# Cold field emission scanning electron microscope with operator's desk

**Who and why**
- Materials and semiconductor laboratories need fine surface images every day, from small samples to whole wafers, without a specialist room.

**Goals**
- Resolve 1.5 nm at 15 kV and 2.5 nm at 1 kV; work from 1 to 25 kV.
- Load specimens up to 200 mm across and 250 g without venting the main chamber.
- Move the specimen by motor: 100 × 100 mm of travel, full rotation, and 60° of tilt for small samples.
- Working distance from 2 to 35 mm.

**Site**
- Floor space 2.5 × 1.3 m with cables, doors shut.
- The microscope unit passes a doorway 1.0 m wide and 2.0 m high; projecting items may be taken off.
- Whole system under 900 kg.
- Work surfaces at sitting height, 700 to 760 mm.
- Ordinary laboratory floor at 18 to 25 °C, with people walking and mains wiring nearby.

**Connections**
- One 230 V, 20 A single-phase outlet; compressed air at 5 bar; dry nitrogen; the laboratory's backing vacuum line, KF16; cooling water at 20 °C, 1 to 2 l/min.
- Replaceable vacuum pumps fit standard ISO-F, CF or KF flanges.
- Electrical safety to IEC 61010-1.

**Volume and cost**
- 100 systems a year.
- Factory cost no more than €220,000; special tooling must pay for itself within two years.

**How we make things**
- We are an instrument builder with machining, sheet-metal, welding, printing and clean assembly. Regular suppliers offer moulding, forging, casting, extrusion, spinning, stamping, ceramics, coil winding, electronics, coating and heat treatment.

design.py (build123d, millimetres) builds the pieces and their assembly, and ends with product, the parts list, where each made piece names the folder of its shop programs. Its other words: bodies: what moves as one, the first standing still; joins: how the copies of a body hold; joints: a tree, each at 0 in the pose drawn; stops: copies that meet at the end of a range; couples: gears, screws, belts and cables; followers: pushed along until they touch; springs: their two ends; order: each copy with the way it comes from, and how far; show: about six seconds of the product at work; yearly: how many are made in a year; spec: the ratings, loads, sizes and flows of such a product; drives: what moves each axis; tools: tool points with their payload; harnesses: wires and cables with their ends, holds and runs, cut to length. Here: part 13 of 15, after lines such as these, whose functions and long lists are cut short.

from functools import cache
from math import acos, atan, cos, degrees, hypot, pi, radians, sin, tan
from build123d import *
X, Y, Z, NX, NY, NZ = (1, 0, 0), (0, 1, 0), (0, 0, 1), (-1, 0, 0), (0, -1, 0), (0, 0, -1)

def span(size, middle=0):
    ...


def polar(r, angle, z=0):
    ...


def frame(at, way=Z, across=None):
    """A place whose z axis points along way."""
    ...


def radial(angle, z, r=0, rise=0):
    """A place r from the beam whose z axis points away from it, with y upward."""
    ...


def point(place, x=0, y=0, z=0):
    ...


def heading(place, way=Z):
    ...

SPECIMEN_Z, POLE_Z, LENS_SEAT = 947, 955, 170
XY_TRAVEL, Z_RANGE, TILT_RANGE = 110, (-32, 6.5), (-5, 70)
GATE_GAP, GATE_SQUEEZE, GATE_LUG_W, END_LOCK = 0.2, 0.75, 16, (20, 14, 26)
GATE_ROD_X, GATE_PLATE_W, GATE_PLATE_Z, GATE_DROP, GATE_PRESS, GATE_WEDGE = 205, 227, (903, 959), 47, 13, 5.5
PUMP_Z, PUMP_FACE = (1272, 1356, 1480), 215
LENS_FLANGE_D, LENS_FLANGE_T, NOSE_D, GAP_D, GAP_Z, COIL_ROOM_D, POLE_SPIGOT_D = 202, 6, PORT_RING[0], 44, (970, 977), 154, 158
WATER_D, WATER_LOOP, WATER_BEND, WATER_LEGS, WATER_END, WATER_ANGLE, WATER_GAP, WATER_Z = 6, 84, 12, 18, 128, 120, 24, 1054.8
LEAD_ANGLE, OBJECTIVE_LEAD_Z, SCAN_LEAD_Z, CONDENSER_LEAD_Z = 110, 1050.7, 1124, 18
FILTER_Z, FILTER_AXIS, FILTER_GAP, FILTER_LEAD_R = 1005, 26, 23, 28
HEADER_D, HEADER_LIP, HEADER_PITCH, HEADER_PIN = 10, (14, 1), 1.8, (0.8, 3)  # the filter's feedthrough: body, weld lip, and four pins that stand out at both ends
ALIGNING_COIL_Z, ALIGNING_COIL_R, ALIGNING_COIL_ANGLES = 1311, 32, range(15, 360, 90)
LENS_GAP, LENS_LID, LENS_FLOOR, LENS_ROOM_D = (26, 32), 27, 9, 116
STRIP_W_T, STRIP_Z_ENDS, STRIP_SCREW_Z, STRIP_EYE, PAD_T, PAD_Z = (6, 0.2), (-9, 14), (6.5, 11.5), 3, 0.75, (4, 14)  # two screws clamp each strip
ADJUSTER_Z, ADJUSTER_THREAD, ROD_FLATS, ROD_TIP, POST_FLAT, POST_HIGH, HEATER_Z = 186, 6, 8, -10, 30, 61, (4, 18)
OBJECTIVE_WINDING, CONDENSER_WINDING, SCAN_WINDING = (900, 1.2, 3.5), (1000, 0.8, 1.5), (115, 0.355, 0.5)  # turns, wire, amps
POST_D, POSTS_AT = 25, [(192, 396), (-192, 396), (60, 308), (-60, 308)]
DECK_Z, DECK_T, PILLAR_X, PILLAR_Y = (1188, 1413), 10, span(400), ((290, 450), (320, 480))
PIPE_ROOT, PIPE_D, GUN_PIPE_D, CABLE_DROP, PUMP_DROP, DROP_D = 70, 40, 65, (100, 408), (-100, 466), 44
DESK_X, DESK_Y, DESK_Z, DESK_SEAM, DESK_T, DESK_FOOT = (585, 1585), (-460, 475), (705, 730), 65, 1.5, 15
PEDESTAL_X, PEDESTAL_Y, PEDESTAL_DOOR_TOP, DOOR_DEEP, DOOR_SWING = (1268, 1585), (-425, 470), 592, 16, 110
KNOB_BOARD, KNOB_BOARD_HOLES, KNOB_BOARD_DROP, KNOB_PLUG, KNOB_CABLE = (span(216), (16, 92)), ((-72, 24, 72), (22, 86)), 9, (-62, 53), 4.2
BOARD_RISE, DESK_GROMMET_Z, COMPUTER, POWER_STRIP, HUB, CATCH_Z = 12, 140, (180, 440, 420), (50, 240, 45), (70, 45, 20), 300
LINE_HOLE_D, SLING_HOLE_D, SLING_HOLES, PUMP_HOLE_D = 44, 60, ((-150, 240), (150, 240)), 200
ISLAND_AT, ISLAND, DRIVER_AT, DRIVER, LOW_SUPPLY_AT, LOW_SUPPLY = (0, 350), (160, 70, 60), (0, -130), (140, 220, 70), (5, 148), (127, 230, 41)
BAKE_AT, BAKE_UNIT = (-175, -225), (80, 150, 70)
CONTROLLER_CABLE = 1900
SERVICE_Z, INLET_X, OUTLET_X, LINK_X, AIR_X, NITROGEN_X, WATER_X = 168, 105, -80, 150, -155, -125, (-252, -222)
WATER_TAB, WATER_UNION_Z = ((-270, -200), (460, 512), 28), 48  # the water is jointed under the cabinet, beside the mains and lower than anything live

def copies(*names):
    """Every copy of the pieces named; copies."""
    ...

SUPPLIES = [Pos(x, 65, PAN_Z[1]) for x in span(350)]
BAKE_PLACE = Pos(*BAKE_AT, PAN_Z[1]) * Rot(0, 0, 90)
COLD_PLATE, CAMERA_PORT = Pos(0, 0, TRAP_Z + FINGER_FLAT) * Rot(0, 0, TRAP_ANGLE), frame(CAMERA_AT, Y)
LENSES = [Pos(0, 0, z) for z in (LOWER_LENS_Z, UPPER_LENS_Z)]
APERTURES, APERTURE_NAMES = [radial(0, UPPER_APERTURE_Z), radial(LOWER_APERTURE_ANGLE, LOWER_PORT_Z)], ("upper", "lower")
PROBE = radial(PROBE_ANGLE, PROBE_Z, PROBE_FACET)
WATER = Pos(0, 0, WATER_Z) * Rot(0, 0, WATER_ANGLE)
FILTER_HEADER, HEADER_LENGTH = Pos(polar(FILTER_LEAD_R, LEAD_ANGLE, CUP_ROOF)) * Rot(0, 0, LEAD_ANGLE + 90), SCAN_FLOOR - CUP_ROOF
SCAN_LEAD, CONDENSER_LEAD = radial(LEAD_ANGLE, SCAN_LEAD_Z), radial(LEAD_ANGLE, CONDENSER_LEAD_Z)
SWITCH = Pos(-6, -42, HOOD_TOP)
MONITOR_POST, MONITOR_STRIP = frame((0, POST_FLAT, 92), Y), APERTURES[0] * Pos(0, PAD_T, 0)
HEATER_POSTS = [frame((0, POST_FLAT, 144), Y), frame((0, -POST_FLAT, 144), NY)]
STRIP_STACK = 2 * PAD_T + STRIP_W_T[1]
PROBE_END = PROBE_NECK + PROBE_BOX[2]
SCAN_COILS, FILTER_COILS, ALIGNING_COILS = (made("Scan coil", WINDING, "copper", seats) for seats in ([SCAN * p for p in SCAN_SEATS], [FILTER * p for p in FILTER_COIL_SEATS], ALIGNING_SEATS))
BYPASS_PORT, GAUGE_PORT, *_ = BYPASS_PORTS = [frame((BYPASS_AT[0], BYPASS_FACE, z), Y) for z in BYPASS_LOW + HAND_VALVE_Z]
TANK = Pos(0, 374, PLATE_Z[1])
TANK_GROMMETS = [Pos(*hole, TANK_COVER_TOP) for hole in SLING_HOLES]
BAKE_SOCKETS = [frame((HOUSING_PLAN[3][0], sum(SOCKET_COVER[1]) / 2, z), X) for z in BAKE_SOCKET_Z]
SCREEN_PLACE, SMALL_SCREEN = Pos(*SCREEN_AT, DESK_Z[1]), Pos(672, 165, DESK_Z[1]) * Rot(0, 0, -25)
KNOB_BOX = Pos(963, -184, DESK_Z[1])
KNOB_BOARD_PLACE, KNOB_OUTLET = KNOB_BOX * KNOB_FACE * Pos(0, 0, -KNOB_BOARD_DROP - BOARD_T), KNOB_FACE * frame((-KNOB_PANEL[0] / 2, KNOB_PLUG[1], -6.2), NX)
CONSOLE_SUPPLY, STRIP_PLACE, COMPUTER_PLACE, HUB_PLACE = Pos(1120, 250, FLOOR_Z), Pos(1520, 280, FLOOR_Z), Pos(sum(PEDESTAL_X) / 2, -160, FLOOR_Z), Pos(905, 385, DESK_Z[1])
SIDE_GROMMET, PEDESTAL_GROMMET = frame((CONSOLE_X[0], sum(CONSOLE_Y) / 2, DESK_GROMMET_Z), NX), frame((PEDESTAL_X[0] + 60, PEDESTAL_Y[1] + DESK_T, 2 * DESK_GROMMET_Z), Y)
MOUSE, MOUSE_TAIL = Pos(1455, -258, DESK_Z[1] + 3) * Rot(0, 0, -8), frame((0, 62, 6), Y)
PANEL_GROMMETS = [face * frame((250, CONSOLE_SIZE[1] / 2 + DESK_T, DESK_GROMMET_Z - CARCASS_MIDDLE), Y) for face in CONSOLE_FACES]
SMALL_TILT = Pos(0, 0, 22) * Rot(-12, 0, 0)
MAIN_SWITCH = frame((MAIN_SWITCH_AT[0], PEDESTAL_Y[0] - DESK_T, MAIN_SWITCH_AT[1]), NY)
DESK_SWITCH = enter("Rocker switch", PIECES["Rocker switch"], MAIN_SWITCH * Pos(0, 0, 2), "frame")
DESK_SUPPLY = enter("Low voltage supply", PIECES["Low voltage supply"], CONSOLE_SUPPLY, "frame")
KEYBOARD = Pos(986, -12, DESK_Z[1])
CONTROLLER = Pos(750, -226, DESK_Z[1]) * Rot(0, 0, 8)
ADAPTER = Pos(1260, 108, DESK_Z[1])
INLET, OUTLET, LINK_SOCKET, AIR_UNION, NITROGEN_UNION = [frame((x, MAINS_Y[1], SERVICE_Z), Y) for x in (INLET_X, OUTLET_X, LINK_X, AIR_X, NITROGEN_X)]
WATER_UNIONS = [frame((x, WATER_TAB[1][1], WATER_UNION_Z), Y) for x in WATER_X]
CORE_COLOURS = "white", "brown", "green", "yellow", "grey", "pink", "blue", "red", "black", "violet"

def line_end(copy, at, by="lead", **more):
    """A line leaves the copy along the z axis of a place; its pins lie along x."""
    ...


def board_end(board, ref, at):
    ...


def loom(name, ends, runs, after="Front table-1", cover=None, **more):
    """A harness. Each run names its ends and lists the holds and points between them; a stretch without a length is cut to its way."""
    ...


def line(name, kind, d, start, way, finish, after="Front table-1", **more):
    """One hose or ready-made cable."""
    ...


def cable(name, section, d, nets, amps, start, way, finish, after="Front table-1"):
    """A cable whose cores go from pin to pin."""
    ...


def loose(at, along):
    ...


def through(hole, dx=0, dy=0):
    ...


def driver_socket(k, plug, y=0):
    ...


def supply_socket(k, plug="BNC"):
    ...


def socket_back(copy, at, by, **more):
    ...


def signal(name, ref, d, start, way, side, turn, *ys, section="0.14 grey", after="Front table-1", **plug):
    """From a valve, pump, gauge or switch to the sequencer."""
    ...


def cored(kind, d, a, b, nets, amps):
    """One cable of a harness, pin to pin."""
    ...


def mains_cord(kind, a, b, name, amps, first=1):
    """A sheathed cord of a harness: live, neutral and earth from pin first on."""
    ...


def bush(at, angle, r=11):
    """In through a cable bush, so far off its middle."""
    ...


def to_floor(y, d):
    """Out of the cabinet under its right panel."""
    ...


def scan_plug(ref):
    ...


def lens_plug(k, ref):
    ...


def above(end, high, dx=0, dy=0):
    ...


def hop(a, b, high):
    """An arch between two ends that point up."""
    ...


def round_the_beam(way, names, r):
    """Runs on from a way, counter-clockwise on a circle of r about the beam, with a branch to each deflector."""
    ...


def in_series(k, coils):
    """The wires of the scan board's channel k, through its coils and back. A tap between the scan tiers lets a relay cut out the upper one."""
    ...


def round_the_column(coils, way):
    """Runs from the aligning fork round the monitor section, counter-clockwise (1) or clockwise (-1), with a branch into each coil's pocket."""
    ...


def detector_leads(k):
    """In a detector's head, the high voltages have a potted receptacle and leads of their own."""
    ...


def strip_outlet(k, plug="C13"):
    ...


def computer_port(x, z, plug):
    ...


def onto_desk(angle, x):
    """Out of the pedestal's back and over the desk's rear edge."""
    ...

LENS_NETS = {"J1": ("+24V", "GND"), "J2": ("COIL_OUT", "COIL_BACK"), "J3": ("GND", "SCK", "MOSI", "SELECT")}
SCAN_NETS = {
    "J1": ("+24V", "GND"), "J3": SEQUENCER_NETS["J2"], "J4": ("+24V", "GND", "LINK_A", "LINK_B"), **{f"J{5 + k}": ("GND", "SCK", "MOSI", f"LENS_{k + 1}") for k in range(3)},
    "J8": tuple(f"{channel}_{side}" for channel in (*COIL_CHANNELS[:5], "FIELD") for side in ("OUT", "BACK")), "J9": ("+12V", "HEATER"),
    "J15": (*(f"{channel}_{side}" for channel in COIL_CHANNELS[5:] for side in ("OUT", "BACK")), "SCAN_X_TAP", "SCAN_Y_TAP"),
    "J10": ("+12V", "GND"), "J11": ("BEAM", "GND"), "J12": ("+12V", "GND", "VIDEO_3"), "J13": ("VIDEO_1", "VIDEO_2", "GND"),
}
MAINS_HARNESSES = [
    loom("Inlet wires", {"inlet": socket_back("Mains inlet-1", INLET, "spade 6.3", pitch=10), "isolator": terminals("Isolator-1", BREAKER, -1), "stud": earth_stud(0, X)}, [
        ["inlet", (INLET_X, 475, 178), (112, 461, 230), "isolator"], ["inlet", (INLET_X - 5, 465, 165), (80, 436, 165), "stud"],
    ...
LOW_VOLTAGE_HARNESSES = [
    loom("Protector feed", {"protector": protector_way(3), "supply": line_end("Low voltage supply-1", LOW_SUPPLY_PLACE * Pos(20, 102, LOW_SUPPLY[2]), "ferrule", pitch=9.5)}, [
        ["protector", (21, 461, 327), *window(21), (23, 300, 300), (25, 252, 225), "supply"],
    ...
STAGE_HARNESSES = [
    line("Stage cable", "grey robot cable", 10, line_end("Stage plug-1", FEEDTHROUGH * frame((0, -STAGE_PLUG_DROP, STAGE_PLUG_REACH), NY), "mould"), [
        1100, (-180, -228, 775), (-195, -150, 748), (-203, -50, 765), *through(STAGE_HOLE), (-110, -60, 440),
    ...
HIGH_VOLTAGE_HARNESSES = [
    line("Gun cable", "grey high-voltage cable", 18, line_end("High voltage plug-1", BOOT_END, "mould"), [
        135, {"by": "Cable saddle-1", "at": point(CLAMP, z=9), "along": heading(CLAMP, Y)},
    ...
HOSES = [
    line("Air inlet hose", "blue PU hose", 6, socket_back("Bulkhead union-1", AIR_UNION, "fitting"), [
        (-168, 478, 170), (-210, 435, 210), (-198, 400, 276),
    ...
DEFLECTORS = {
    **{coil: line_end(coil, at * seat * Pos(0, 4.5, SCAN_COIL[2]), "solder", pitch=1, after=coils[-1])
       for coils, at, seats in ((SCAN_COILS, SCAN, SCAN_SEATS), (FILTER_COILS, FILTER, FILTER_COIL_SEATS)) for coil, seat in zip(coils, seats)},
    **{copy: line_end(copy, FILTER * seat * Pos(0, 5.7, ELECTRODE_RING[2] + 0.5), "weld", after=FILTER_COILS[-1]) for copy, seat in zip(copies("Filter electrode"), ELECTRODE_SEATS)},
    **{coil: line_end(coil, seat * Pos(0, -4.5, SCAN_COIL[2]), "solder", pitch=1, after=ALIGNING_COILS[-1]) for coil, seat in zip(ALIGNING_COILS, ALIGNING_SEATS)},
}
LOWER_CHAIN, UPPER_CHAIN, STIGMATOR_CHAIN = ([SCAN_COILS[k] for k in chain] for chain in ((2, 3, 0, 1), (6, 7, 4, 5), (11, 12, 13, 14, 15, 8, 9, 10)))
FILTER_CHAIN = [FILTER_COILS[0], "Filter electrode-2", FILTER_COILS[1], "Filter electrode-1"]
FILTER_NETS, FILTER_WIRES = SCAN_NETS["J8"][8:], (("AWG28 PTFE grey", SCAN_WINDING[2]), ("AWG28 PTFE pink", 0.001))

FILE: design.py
LENS_COILS = {
    "objective": line_end("Objective coil-1", radial(WATER_ANGLE, OBJECTIVE_LEAD_Z, COIL_ROOM_D / 2 - 0.1), "solder", pitch=1.8, after="Objective coil-1"),
    **{f"condenser {k + 1}": line_end(f"Condenser coil-{k + 1}", at * CONDENSER_LEAD * Pos(0, 0, LENS_ROOM_D / 2 - 1), "solder", pitch=1.8, after=f"Condenser coil-{k + 1}") for k, at in enumerate(LENSES)},
}
SCAN_FORK, CONDENSER_FORK, COLUMN_FORK = loose(point(SCAN_LEAD, z=34), heading(SCAN_LEAD)), loose((-46, 128, 1175), Z), loose((-46, 132, 1100), Z)
ALIGNING_LEAD_Z = ALIGNING_COIL_Z - 3
ALIGNING_FORK, HOOD_FORK = loose((0, 86, ALIGNING_LEAD_Z), Y), loose((-46, 128, ALIGNING_LEAD_Z - 22), Z)
ROOF_FORK, HEATER_FORK, CONSOLE_FORK = loose((25, 182, 1045), X), loose((130, -20, 1054), Y), loose((665, 280, 138), X)
MONITOR_FORK, TANK_FORK, SIGNAL_FORK = loose((140, 120, 1100), Z), loose((142, 252, 720), Z), loose((662, 255, 138), X)
PUMP_FORKS, SUPPLY_FORK = [loose((*PUMP_DROP, z), Z) for z in (1212, 1295, 1432)], loose((-175, 200, 420), Z)
PUMP_COPIES, PUMP_SOCKET_Z = copies("Lower ion pump", "Gun ion pump"), (1267, 1361, 1493)
POST_TIE = {"tie": "Rack post-2", "at": (POSTS_AT[1][0] + 22, POSTS_AT[1][1], 1010), "along": Z}
PROBE_TIES = [{"tie": "Rack post-2", "at": point(Pos(*POSTS_AT[1]), *polar(16, angle, z)), "along": Z} for angle, z in ((215, 925), (160, 935))]  # each cable has a free loop from here for the detector's stroke
PROBE_SOCKETS = [line_end("Probe amplifier-1", PROBE * Pos(x, -60, PROBE_END + 137), plug) for x, plug in zip(span(42), ("push-pull 3", "BNC"))]
COLUMN_HARNESSES = [
    loom("Column loom", {
        **LENS_COILS, **{coil: DEFLECTORS[coil] for coil in SCAN_COILS + ALIGNING_COILS},
        **{f"lens {k + 1}": lens_plug(k, "J2") for k in range(3)}, "deflection": scan_plug("J8"), "aligning": scan_plug("J15"), "heater": scan_plug("J9"),
        "filter": line_end("Filter feedthrough-1", FILTER_HEADER * Pos(0, 0, HEADER_LENGTH + HEADER_PIN[1]), "solder", pitch=HEADER_PITCH, after="Filter feedthrough-1"),
        **{f"post {k + 1}": line_end(f"Heater feedthrough-{k + 1}", APERTURES[1] * at * Pos(0, 0, POST_HIGH)) for k, at in enumerate(HEATER_POSTS)},
    }, [
        [ROOF_FORK, (85, 196, 1018), (135, 222, 950), *bush(TANK_GROMMETS[1], 0), *through(SLING_HOLES[1], 14, -6), (200, 232, 560), (250, 240, 430), *to_floor(250, 10), (530, 275, 100), *bush(SIDE_GROMMET, 180), CONSOLE_FORK],
        ["condenser 2", *(point(LENSES[1] * CONDENSER_LEAD, z=r) for r in (80, 100)), (-44, 122, 1380), HOOD_FORK], [HOOD_FORK, CONDENSER_FORK],
        [ALIGNING_FORK, (-12, 108, ALIGNING_LEAD_Z + 2), (-38, 124, ALIGNING_LEAD_Z), HOOD_FORK], *round_the_column(ALIGNING_COILS[1:3], 1), *round_the_column(ALIGNING_COILS[::3], -1),
        ["condenser 1", *(point(LENSES[0] * CONDENSER_LEAD, z=r) for r in (95, 115)), CONDENSER_FORK],
        [CONDENSER_FORK, COLUMN_FORK], [SCAN_FORK, *(point(SCAN_LEAD, z=r) for r in (95, 118)), COLUMN_FORK], [COLUMN_FORK, (-25, 165, 1062), ROOF_FORK],
        ["objective", polar(104, WATER_ANGLE, OBJECTIVE_LEAD_Z), (-58, 110, 1049.5), (-45, 145, 1051), ROOF_FORK],
        ["post 1", (115, -90, 1278), (128, -80, 1281), (142, -62, 1235), (138, -54, 1085), HEATER_FORK], ["post 2", (115, -86, 1060), (127, -55, 1054), HEATER_FORK],
        [HEATER_FORK, (120, 50, 1052), (60, 115, 1052), (5, 150, 1053), (0, 174, 1049), ROOF_FORK],
        *round_the_beam([SCAN_FORK], STIGMATOR_CHAIN, 31), *round_the_beam([SCAN_FORK, polar(27, 116, 1132), polar(22, 138, 1140)], UPPER_CHAIN, 21),
        *round_the_beam([SCAN_FORK, polar(27, 118, 1116), polar(27, 128, 1103), polar(22, 145, 1099)], LOWER_CHAIN, 21),
        [SCAN_FORK, polar(FILTER_LEAD_R, LEAD_ANGLE, 1116), "filter"],
        *[[CONSOLE_FORK, (700 + 20 * k, 315 - 8 * k, 140), above(lens_plug(k, "J2"), 55, -12 * k, -18), f"lens {k + 1}"] for k in range(3)],
        *[[CONSOLE_FORK, above(scan_plug(ref), 55, -18), name] for name, ref in (("deflection", "J8"), ("aligning", "J15"), ("heater", "J9"))],
    ], "Mouse-1", "grey braid", wires=[
        *[[net, f"lens {k + 1}.{pin + 1}", f"{coil}.{pin + 1}", f"AWG20 PTFE {CORE_COLOURS[pin]}", (CONDENSER_WINDING if k else OBJECTIVE_WINDING)[2]] for k, coil in enumerate(LENS_COILS) for pin, net in enumerate(LENS_NETS["J2"])],
        *[wire for k, coils in zip((0, 1, 2, 3, 5, 6), (SCAN_COILS[:8:2], SCAN_COILS[1:8:2], SCAN_COILS[8::2], SCAN_COILS[9::2], ALIGNING_COILS[::2], ALIGNING_COILS[1::2])) for wire in in_series(k, coils)],
        *[[net, f"deflection.{9 + k}", f"filter.{k + 1}", *FILTER_WIRES[k // 2]] for k, net in enumerate(FILTER_NETS)],
        *[[net, f"heater.{k + 1}", f"post {k + 1}.1", "AWG24 PTFE white", 0.25] for k, net in enumerate(SCAN_NETS["J9"])],
    ]),
    loom("Filter leads", {  # with slack, to be welded to the pins while the detector section is held above the pole
        **{copy: DEFLECTORS[copy] for copy in FILTER_CHAIN}, "pins": line_end("Filter feedthrough-1", FILTER_HEADER * frame((0, 0, -HEADER_PIN[1]), NZ), "weld", pitch=HEADER_PITCH),
    }, round_the_beam(["pins", polar(33, 122, 1048), polar(46, 118, 1049), polar(50, 95, 1052), polar(44, 66, 1052), polar(33, 54, 1050), polar(24, 62, 1044)], FILTER_CHAIN, 23), "@field filter", wires=[
        *[[net, f"pins.{k + 1}", to, *FILTER_WIRES[k // 2]] for k, (net, to) in enumerate(zip(FILTER_NETS, (f"{FILTER_COILS[0]}.1", f"{FILTER_COILS[1]}.2", "Filter electrode-1.1", "Filter electrode-2.1")))],
        ["FILTER link", f"{FILTER_COILS[0]}.2", f"{FILTER_COILS[1]}.1", *FILTER_WIRES[0]],
    ]),
    loom("Heater leads", {
        "heater": line_end("Aperture heater-1", APERTURES[1] * frame((0, STRIP_STACK, HEATER_Z[1] - 1.5), Y), "weld", pitch=1, after="Aperture heater-1"),
        **{f"post {k + 1}": line_end(f"Heater feedthrough-{k + 1}", APERTURES[1] * Pos(0, 0, -0.75) * frame(point(at, z=6.6 - POST_FLAT), NZ), "weld") for k, at in enumerate(HEATER_POSTS)},
    }, [
        [f"post {k + 1}", *(point(APERTURES[1], *polar(r, 90 - turn * k, z)) for r, turn, z in ((6.6, 180, 130), (6.4, 180, 90), (6.4, 180, 75), (8, 120, 60), (8, 60, 46), (8, 0, 32), (8, 0, 21))), "heater"] for k in range(2)
    ], "Side adjuster-2", wires=[[net, f"post {k + 1}.1", f"heater.{k + 1}", "AWG30 PTFE white", 0.25] for k, net in enumerate(SCAN_NETS["J9"])]),
    loom("Monitor lead", {
        "pin": line_end("Beam monitor-1", APERTURES[0] * Pos(0, 0, -0.75) * frame(point(MONITOR_POST, z=6.6 - POST_FLAT), NZ), "weld"),
        "strip": line_end("Aperture strip-1", MONITOR_STRIP * frame((0, STRIP_W_T[1], PAD_Z[0] - 1.5), Y), "weld", after="Aperture strip-1"),
    }, [
        ["pin", *(point(APERTURES[0], *p) for p in ((0, 6.6, 70), (0, 6.6, 34), (0, 10, 20), (0, 11, 9))), "strip"],
    ], "Side adjuster-1", wires=[["Monitor current", "pin.1", "strip.1", "AWG30 PTFE white", 0.001]]),
    loom("Signal loom", {
        **{name: line_end("Beam monitor-1", APERTURES[0] * frame((72, 61, r), NY)) for name, r in (("power", 122), ("current", 138))},
        "probe": PROBE_SOCKETS[0], **{ref: scan_plug(ref) for ref in ("J10", "J11", "J12")},
    }, [
        [TANK_FORK, *through(SLING_HOLES[1], 4, 16), (190, 262, 560), (245, 225, 420), *to_floor(225, 9), (530, 252, 100), *bush(SIDE_GROMMET, 0), SIGNAL_FORK],
        ["power", (124, 80, 1280), MONITOR_FORK], ["current", (140, 82, 1280), MONITOR_FORK],
        [MONITOR_FORK, (142, 150, 1062), (146, 195, 1030), *bush(TANK_GROMMETS[1], 110), TANK_FORK],
        ["probe", (-530, 413, 885), (-490, 480, 860), (-380, 505, 850), (-270, 450, 866), (-220, 402, 880), PROBE_TIES[0], (-202, 365, 975), (-188, 305, 985), (-168, 252, 935), *bush(TANK_GROMMETS[0], 180, 14), (-110, 245, 780), (90, 252, 775), TANK_FORK],
        *[[SIGNAL_FORK, (698, 240 - 10 * k, 135), above(scan_plug(ref), 48, -14), ref] for k, ref in enumerate(("J10", "J11", "J12"))],
    ], "Mouse-1", cables=[cored("0.14 grey screened", 4, ref, name, SCAN_NETS[ref], 0.2) for ref, name in (("J10", "power"), ("J11", "current"), ("J12", "probe"))]),
    *detector_leads(0), *detector_leads(1),
    line("Probe high-voltage cable", "black coax", 5, PROBE_SOCKETS[1], [
        (-565, 390, 885), (-530, 490, 870), (-400, 530, 870), (-270, 490, 872), (-218, 422, 888), PROBE_TIES[1], (-215, 382, 995), (-195, 315, 1008), (-167, 262, 950), *bush(TANK_GROMMETS[0], 135, 14), (-105, 230, 765), (95, 222, 755), *through(SLING_HOLES[1], 2, -20), (185, 170, 450),
    ], supply_socket(4)),
    cable("Cap switch cable", "0.25 black silicone", 3.8, ("CAP", "GND"), 0.02, line_end("Cap switch-1", SWITCH * frame((16, -5, 40), X)), [
        (38, -25, 1636), (42, 60, 1650), (20, 200, 1646), (70, 310, 1650), (80, 372, 1622), (CABLE_DROP[0] - 18, CABLE_DROP[1] + 4, 1560), *((CABLE_DROP[0] - 16, CABLE_DROP[1], z) for z in DECK_Z[::-1]), (120, 290, 960), *bush(TANK_GROMMETS[1], 180, 13), (55, 268, 790),
    ], line_end("Gun supply-1", TANK * frame((25, -45, 70), NY), "pluggable 3.81 2", keyed="coded")),
    signal("Bypass gauge cable", "J11", 4, line_end("Bypass gauge-1", GAUGE_PORT * frame((-16.5, 0, -40), NX), "M8 3", keyed="marked"), [
        (168, 155, 1070), (175, 195, 990), *bush(TANK_GROMMETS[1], 270, 13), *through(SLING_HOLES[1], -18, 0), (205, 170, 575),
    ], 1, -125, 60, -50, section="0.14 grey screened"),
    loom("Ion pump loom", {
        **{f"pump {k + 1}": line_end(copy, frame((0, PUMP_FACE + 205, z), Y), "BNC") for k, (copy, z) in enumerate(zip(PUMP_COPIES, PUMP_SOCKET_Z))},
        **{f"heater {k + 1}": line_end(copy, frame((-55, PUMP_FACE + 165, z), Y), "ferrule", pitch=5) for k, (copy, z) in enumerate(zip(PUMP_COPIES, PUMP_SOCKET_Z))},
        **{f"socket {k + 1}": socket_back(f"Bake socket-{k + 1}", at, "spade 4.8", pitch=7, row=Z) for k, at in enumerate(BAKE_SOCKETS)},
        **{f"channel {k + 1}": line_end("Ion pump supply-1", SUPPLIES[0] * Pos(25 * k - 25, 110, 180), "BNC", keyed=f"marked {k + 1}") for k in range(3)},
        "bake": line_end("Bake controller-1", BAKE_PLACE * Pos(20, -25, BAKE_UNIT[2]), "ferrule", pitch=5, row=X),
    }, [
        [*PUMP_FORKS[::-1], (*PUMP_DROP, DECK_Z[0] - 13), POST_TIE, (-152, 305, 925), *bush(TANK_GROMMETS[0], 45, 9), *through(SLING_HOLES[0], -6, -12), (-165, 208, 600), SUPPLY_FORK],
        *[[fork, (-90, 482, z - 18), (-35, 492, z), f"pump {k + 1}"] for k, (fork, z) in enumerate(zip(PUMP_FORKS, PUMP_SOCKET_Z))],
        *[[fork, (-88, 452, z - 15), f"heater {k + 1}"] for k, (fork, z) in enumerate(zip(PUMP_FORKS, PUMP_SOCKET_Z))],
        *[[PUMP_FORKS[0], (-75, 502, 1216), (0, 512, 1210), f"socket {k + 1}"] for k in range(2)],
        *[[SUPPLY_FORK, name] for name in ("channel 1", "channel 2", "channel 3")],
        [SUPPLY_FORK, (-215, 185, 350), (-235, 110, 324), (-225, -60, 324), (-170, -150, 315), (-151, -200, 262), "bake"],
    ], "Housing lid-1", "ties", cables=[{"kind": "black coax", "d": 5, "from": f"channel {k}", "to": f"pump {k}"} for k in (1, 2, 3)] + [
        mains_cord("silicone", "bake", load, "bake", amps, 3 * k + 1) for k, (load, amps) in enumerate((("heater 1", 0.7), ("heater 2", 0.7), ("heater 3", 1.3), ("socket 1", 0.5), ("socket 2", 0.5)))
    ]),
    *[line(f"Water hose {k + 1}", "clear PU hose", 6, line_end("Cooling pipe-1", WATER * frame((WATER_END, side * WATER_LEGS / 2, 0), X), "fitting"), [
        point(WATER, 185, side * WATER_LEGS / 2, 2), (-125 - 8 * side, 205, 1000), *bush(TANK_GROMMETS[0], 255 - 25 * side, 14), *through(SLING_HOLES[0], -7 * side, 19),
        (-155 - 7 * side, 300, 570), (-215 - 10 * side, 345, 330), (WATER_X[k], 430, 190), (WATER_X[k], 437, 130), (WATER_X[k], 435, 85), (WATER_X[k], 455, WATER_UNION_Z + 4),
    ], socket_back(f"Bulkhead union-{k + 3}", WATER_UNIONS[k], "fitting")) for k, side in enumerate((1, -1))],
]
SUPPLY_WAYS = [line_end(DESK_SUPPLY[0], CONSOLE_SUPPLY * Pos(x, 102, LOW_SUPPLY[2]), "ferrule", pitch=7) for x in (-50, -32, -14, 4, 40)]
BOARD_INLETS = [scan_plug("J1"), *(lens_plug(k, "J1") for k in range(3))]
DESK_HARNESSES = [
    line("Desk cord", "black power cable", 8, line_end("Desk outlet-1", OUTLET * Pos(0, 0, 2), "C19"), [
        (-75, 640, 140), (-20, 680, 30), (150, 680, 6), (1150, 620, 6), (1300, 580, 90), (1328, 545, 235), *bush(PEDESTAL_GROMMET, 270, 13), (1400, 405, 250), (1505, 385, 170),
    ], strip_outlet(5), "Mouse-1", amps=4),

    cable("Desk switch cable", "1.5 grey", 6.9, ("L desk", "L desk on"), 4, line_end(DESK_SWITCH[0], MAIN_SWITCH * frame((0, 0, -20), NZ), "spade 6.3", pitch=11), [
        (1345, -320, 635), (1500, -280, 610), (1568, -200, 557), *({"by": "tape", "on": "Pedestal side-1", "at": (PEDESTAL_X[1] - DESK_T - 3.5, y, z), "along": (0, 0.8, -0.6)} for y, z in ((-150, 520), (50, 370))), (1540, 165, 200),
    ], strip_outlet(0, "ferrule"), "Mouse-1"),
    line("Computer cord", "black power cable", 6, strip_outlet(1), [(1510, 215, 300), (1485, 170, 400)], computer_port(55, 375, "C13"), "Mouse-1", amps=1.5),
    line("Monitor cord", "black power cable", 6, strip_outlet(2), [(1490, 275, 230), (1365, 380, 290), *onto_desk(45, 1180), (1130, 390, 810)],
         line_end("Monitor case-1", SCREEN_PLACE * frame((130, 55, 155), Y), "C13"), "Mouse-1", amps=0.2),
    line("Adapter cord", "black power cable", 6, strip_outlet(3), [(1490, 312, 215), (1375, 390, 278), *onto_desk(0, 1290), (1278, 300, 735)],
         line_end("Camera adapter-1", ADAPTER * frame((16, 38, 12), Y)), "Mouse-1", amps=0.1),
    loom("Console cord", {"a": strip_outlet(4), "b": SUPPLY_WAYS[4]}, [
        ["a", (1480, 345, 200), (1345, 385, 262), *bush(PEDESTAL_GROMMET, 220, 13)[::-1], (1275, 540, 235), (1227, 540, 165), *bush(PANEL_GROMMETS[0], 180), (1178, 390, 130), "b"],
    ], "Mouse-1", cables=[mains_cord("black", "a", "b", "console", 0.8)]),
    *[loom(f"Board supply {k + 1}", {"a": SUPPLY_WAYS[k], "b": inlet}, [["a", *hop(SUPPLY_WAYS[k], inlet, 45 + 25 * (-k % 4)), "b"]], "Mouse-1", "twisted",
           wires=[["+24V", "a.1", "b.1", "AWG16 red", amps], ["GND", "a.2", "b.2", "AWG16 black", amps]]) for k, (inlet, amps) in enumerate(zip(BOARD_INLETS, (1.2, 2.6, 0.9, 0.9)))],
    *[cable(f"Lens control {k + 1}", "0.14 grey", 3.9, (*LENS_NETS["J3"][:3], f"LENS_{k + 1}>SELECT"), 0.01, a, hop(a, b, 36), b, "Mouse-1") for k in range(3) for a, b in [(scan_plug(f"J{5 + k}"), lens_plug(k, "J3"))]],
    cable("Video cable", "0.14 black screened", 4, SCAN_NETS["J13"], 0.01, supply_socket(6, "D-sub 9"), [
        (235, 193, 335), *to_floor(200, 4), (525, 245, 85), *bush(SIDE_GROMMET, 290, 13), (678, 228, 120), above(scan_plug("J13"), 48, -16),
    ], scan_plug("J13"), "Mouse-1"),
    cable("Link cable", "0.14 grey screened", 4, SCAN_NETS["J3"], 0.05, line_end("Link socket-1", LINK_SOCKET * Pos(0, 0, 2), "RJ45"), [
        (160, 600, 145), (260, 620, 20), (440, 560, 5), (500, 380, 20), (530, 285, 130), *bush(SIDE_GROMMET, 90, 13), (685, 220, 160), above(scan_plug("J3"), 60, -18),
    ], scan_plug("J3"), "Mouse-1"),
    cable("Knob panel cable", "0.14 grey", 3.9, SCAN_NETS["J4"], 0.05, {**board_end("Knob board-1", "J1", KNOB_BOARD_PLACE * frame((*KNOB_PLUG, 4), NX)), "fitted_in_place": True}, [
        *(point(KNOB_BOX * KNOB_OUTLET, z=z) for z in (-8, 8)), (808, -105, 740), (760, -45, 734), (690, 5, 734), (600, 15, 738), (568, 18, 726), (552, 18, 660), (575, 15, 400), (667, 0, 175), *bush(PANEL_GROMMETS[1], 0, 0), (745, 130, 115),
    ], scan_plug("J4"), "@knob panel"),
    line("Scan cable", "grey USB cable", 4, computer_port(-55, 300, "USB-A"), [
        (1340, 250, 310), *bush(PEDESTAL_GROMMET, 180, 13)[::-1], (1265, 550, 255), (1202, 545, 175), *bush(PANEL_GROMMETS[0], 45), (1130, 330, 185), (985, 255, 140),
    ], {**scan_plug("J2"), "by": "USB-B", "fitted_in_place": False}, "Mouse-1"),
    line("Monitor cable", "black data cable", 6, computer_port(-30, 200, "HDMI"), [(1350, 280, 270), *onto_desk(90, 1120), (1070, 385, 810)],
         line_end("Monitor case-1", SCREEN_PLACE * frame((80, 55, 155), Y), "HDMI"), "Mouse-1"),
    line("Hub cable", "black USB cable", 4, computer_port(-55, 320, "USB-A"), [(1335, 250, 330), *onto_desk(135, 1060), (990, 400, 735)], line_end("USB hub-1", HUB_PLACE * frame((HUB[0] / 2, 0, 10), X)), "Mouse-1"),
    line("Keyboard cable", "black USB cable", 3.5, line_end("Keyboard case-1", KEYBOARD * frame((-130, 148, 10), Y)), [(835, 230, 733), (805, 350, 734)],
         line_end("USB hub-1", HUB_PLACE * frame((-HUB[0] / 2, 0, 10), NX), "USB-A"), "Mouse-1"),
    line("Mouse cable", "grey USB cable", 3, line_end("Mouse-1", MOUSE * MOUSE_TAIL), [
        (1470, -172, 738), (1505, -158, 736), (1580, -180, 735), (1604, -170, 700), (1606, 200, 430), (1596, 490, 330), (1470, 565, 290), (1352, 535, 272), *bush(PEDESTAL_GROMMET, 315, 13), (1365, 260, 335),
    ], computer_port(-35, 320, "USB-A"), "Mouse-1"),
    cable("Camera cable", "0.14 black screened", 4, ("+12V", "GND", "CAMERA"), 0.2, line_end("Chamber camera-1", CAMERA_PORT * Pos(0, 0, 58)), [
        (-52, 262, 925), (-15, 282, 880), (120, 280, 857), (270, 275, 858), (330, 275, 770), (420, 275, 742), (505, 280, 715), (590, 285, 742), (650, 270, 762),
    ], line_end("Chamber monitor-1", SMALL_SCREEN * SMALL_TILT * frame((-45, 20, 35), Y), "M8 3"), "Mouse-1"),
    line("Controller cable", "grey data cable", 6, line_end("Stage controller-1", CONTROLLER * frame((0, 125, 18), Y)), [
        CONTROLLER_CABLE, (690, -30, 752), (600, -35, 752), (550, -90, 620), (555, -230, 260), (510, -280, 50), (430, -270, 8), (386, -215, 70), (384, -170, 190), (300, -160, 330), (110, -90, 340),
    ], driver_socket(2, "M12 8", 60), "Mouse-1"),
    line("Adapter cable", "black power cable", 4, line_end("Camera adapter-1", ADAPTER * frame((0, 38, 25), Y)), [
        (1225, 260, 790), (1100, 400, 760), (900, 432, 734), (750, 320, 750),
    ], line_end("Chamber monitor-1", SMALL_SCREEN * SMALL_TILT * frame((45, 20, 35), Y), "barrel"), "Mouse-1"),
]
HARNESSES = [*MAINS_HARNESSES, *LOW_VOLTAGE_HARNESSES, *STAGE_HARNESSES, *HIGH_VOLTAGE_HARNESSES, *HOSES, *COLUMN_HARNESSES, *DESK_HARNESSES]


# ---------------------------------------------------------------- Axes


def joint(name, kind, on, moves, at, limits=None, **more):
    """A joint along or about the z axis of a place."""
    return {"name": name, "type": kind, "on": on, "moves": moves, "at": point(at), "axis": list(heading(at)), **({"range": limits} if limits else {}), **more}


def stop(name, at, moving, fixed):
    return {"joint": name, "at": at, "between": [moving, fixed]}


def couple(follows, drive, ratio, first, second, **more):
    return {"follows": follows, "drive": drive, "ratio": ratio, "between": [first, second], **more}


def drive(name, case, output, rated, peak, speed):
    return {"joint": name, "by": [case, output], "rated": rated, "peak": peak, "speed": speed, "brake": False}


SPECIMEN, REACH, GATE_SEATED = (0, 0, SPECIMEN_Z), XY_TRAVEL / 2, round(-GATE_GAP / sin(radians(GATE_WEDGE)), 2)
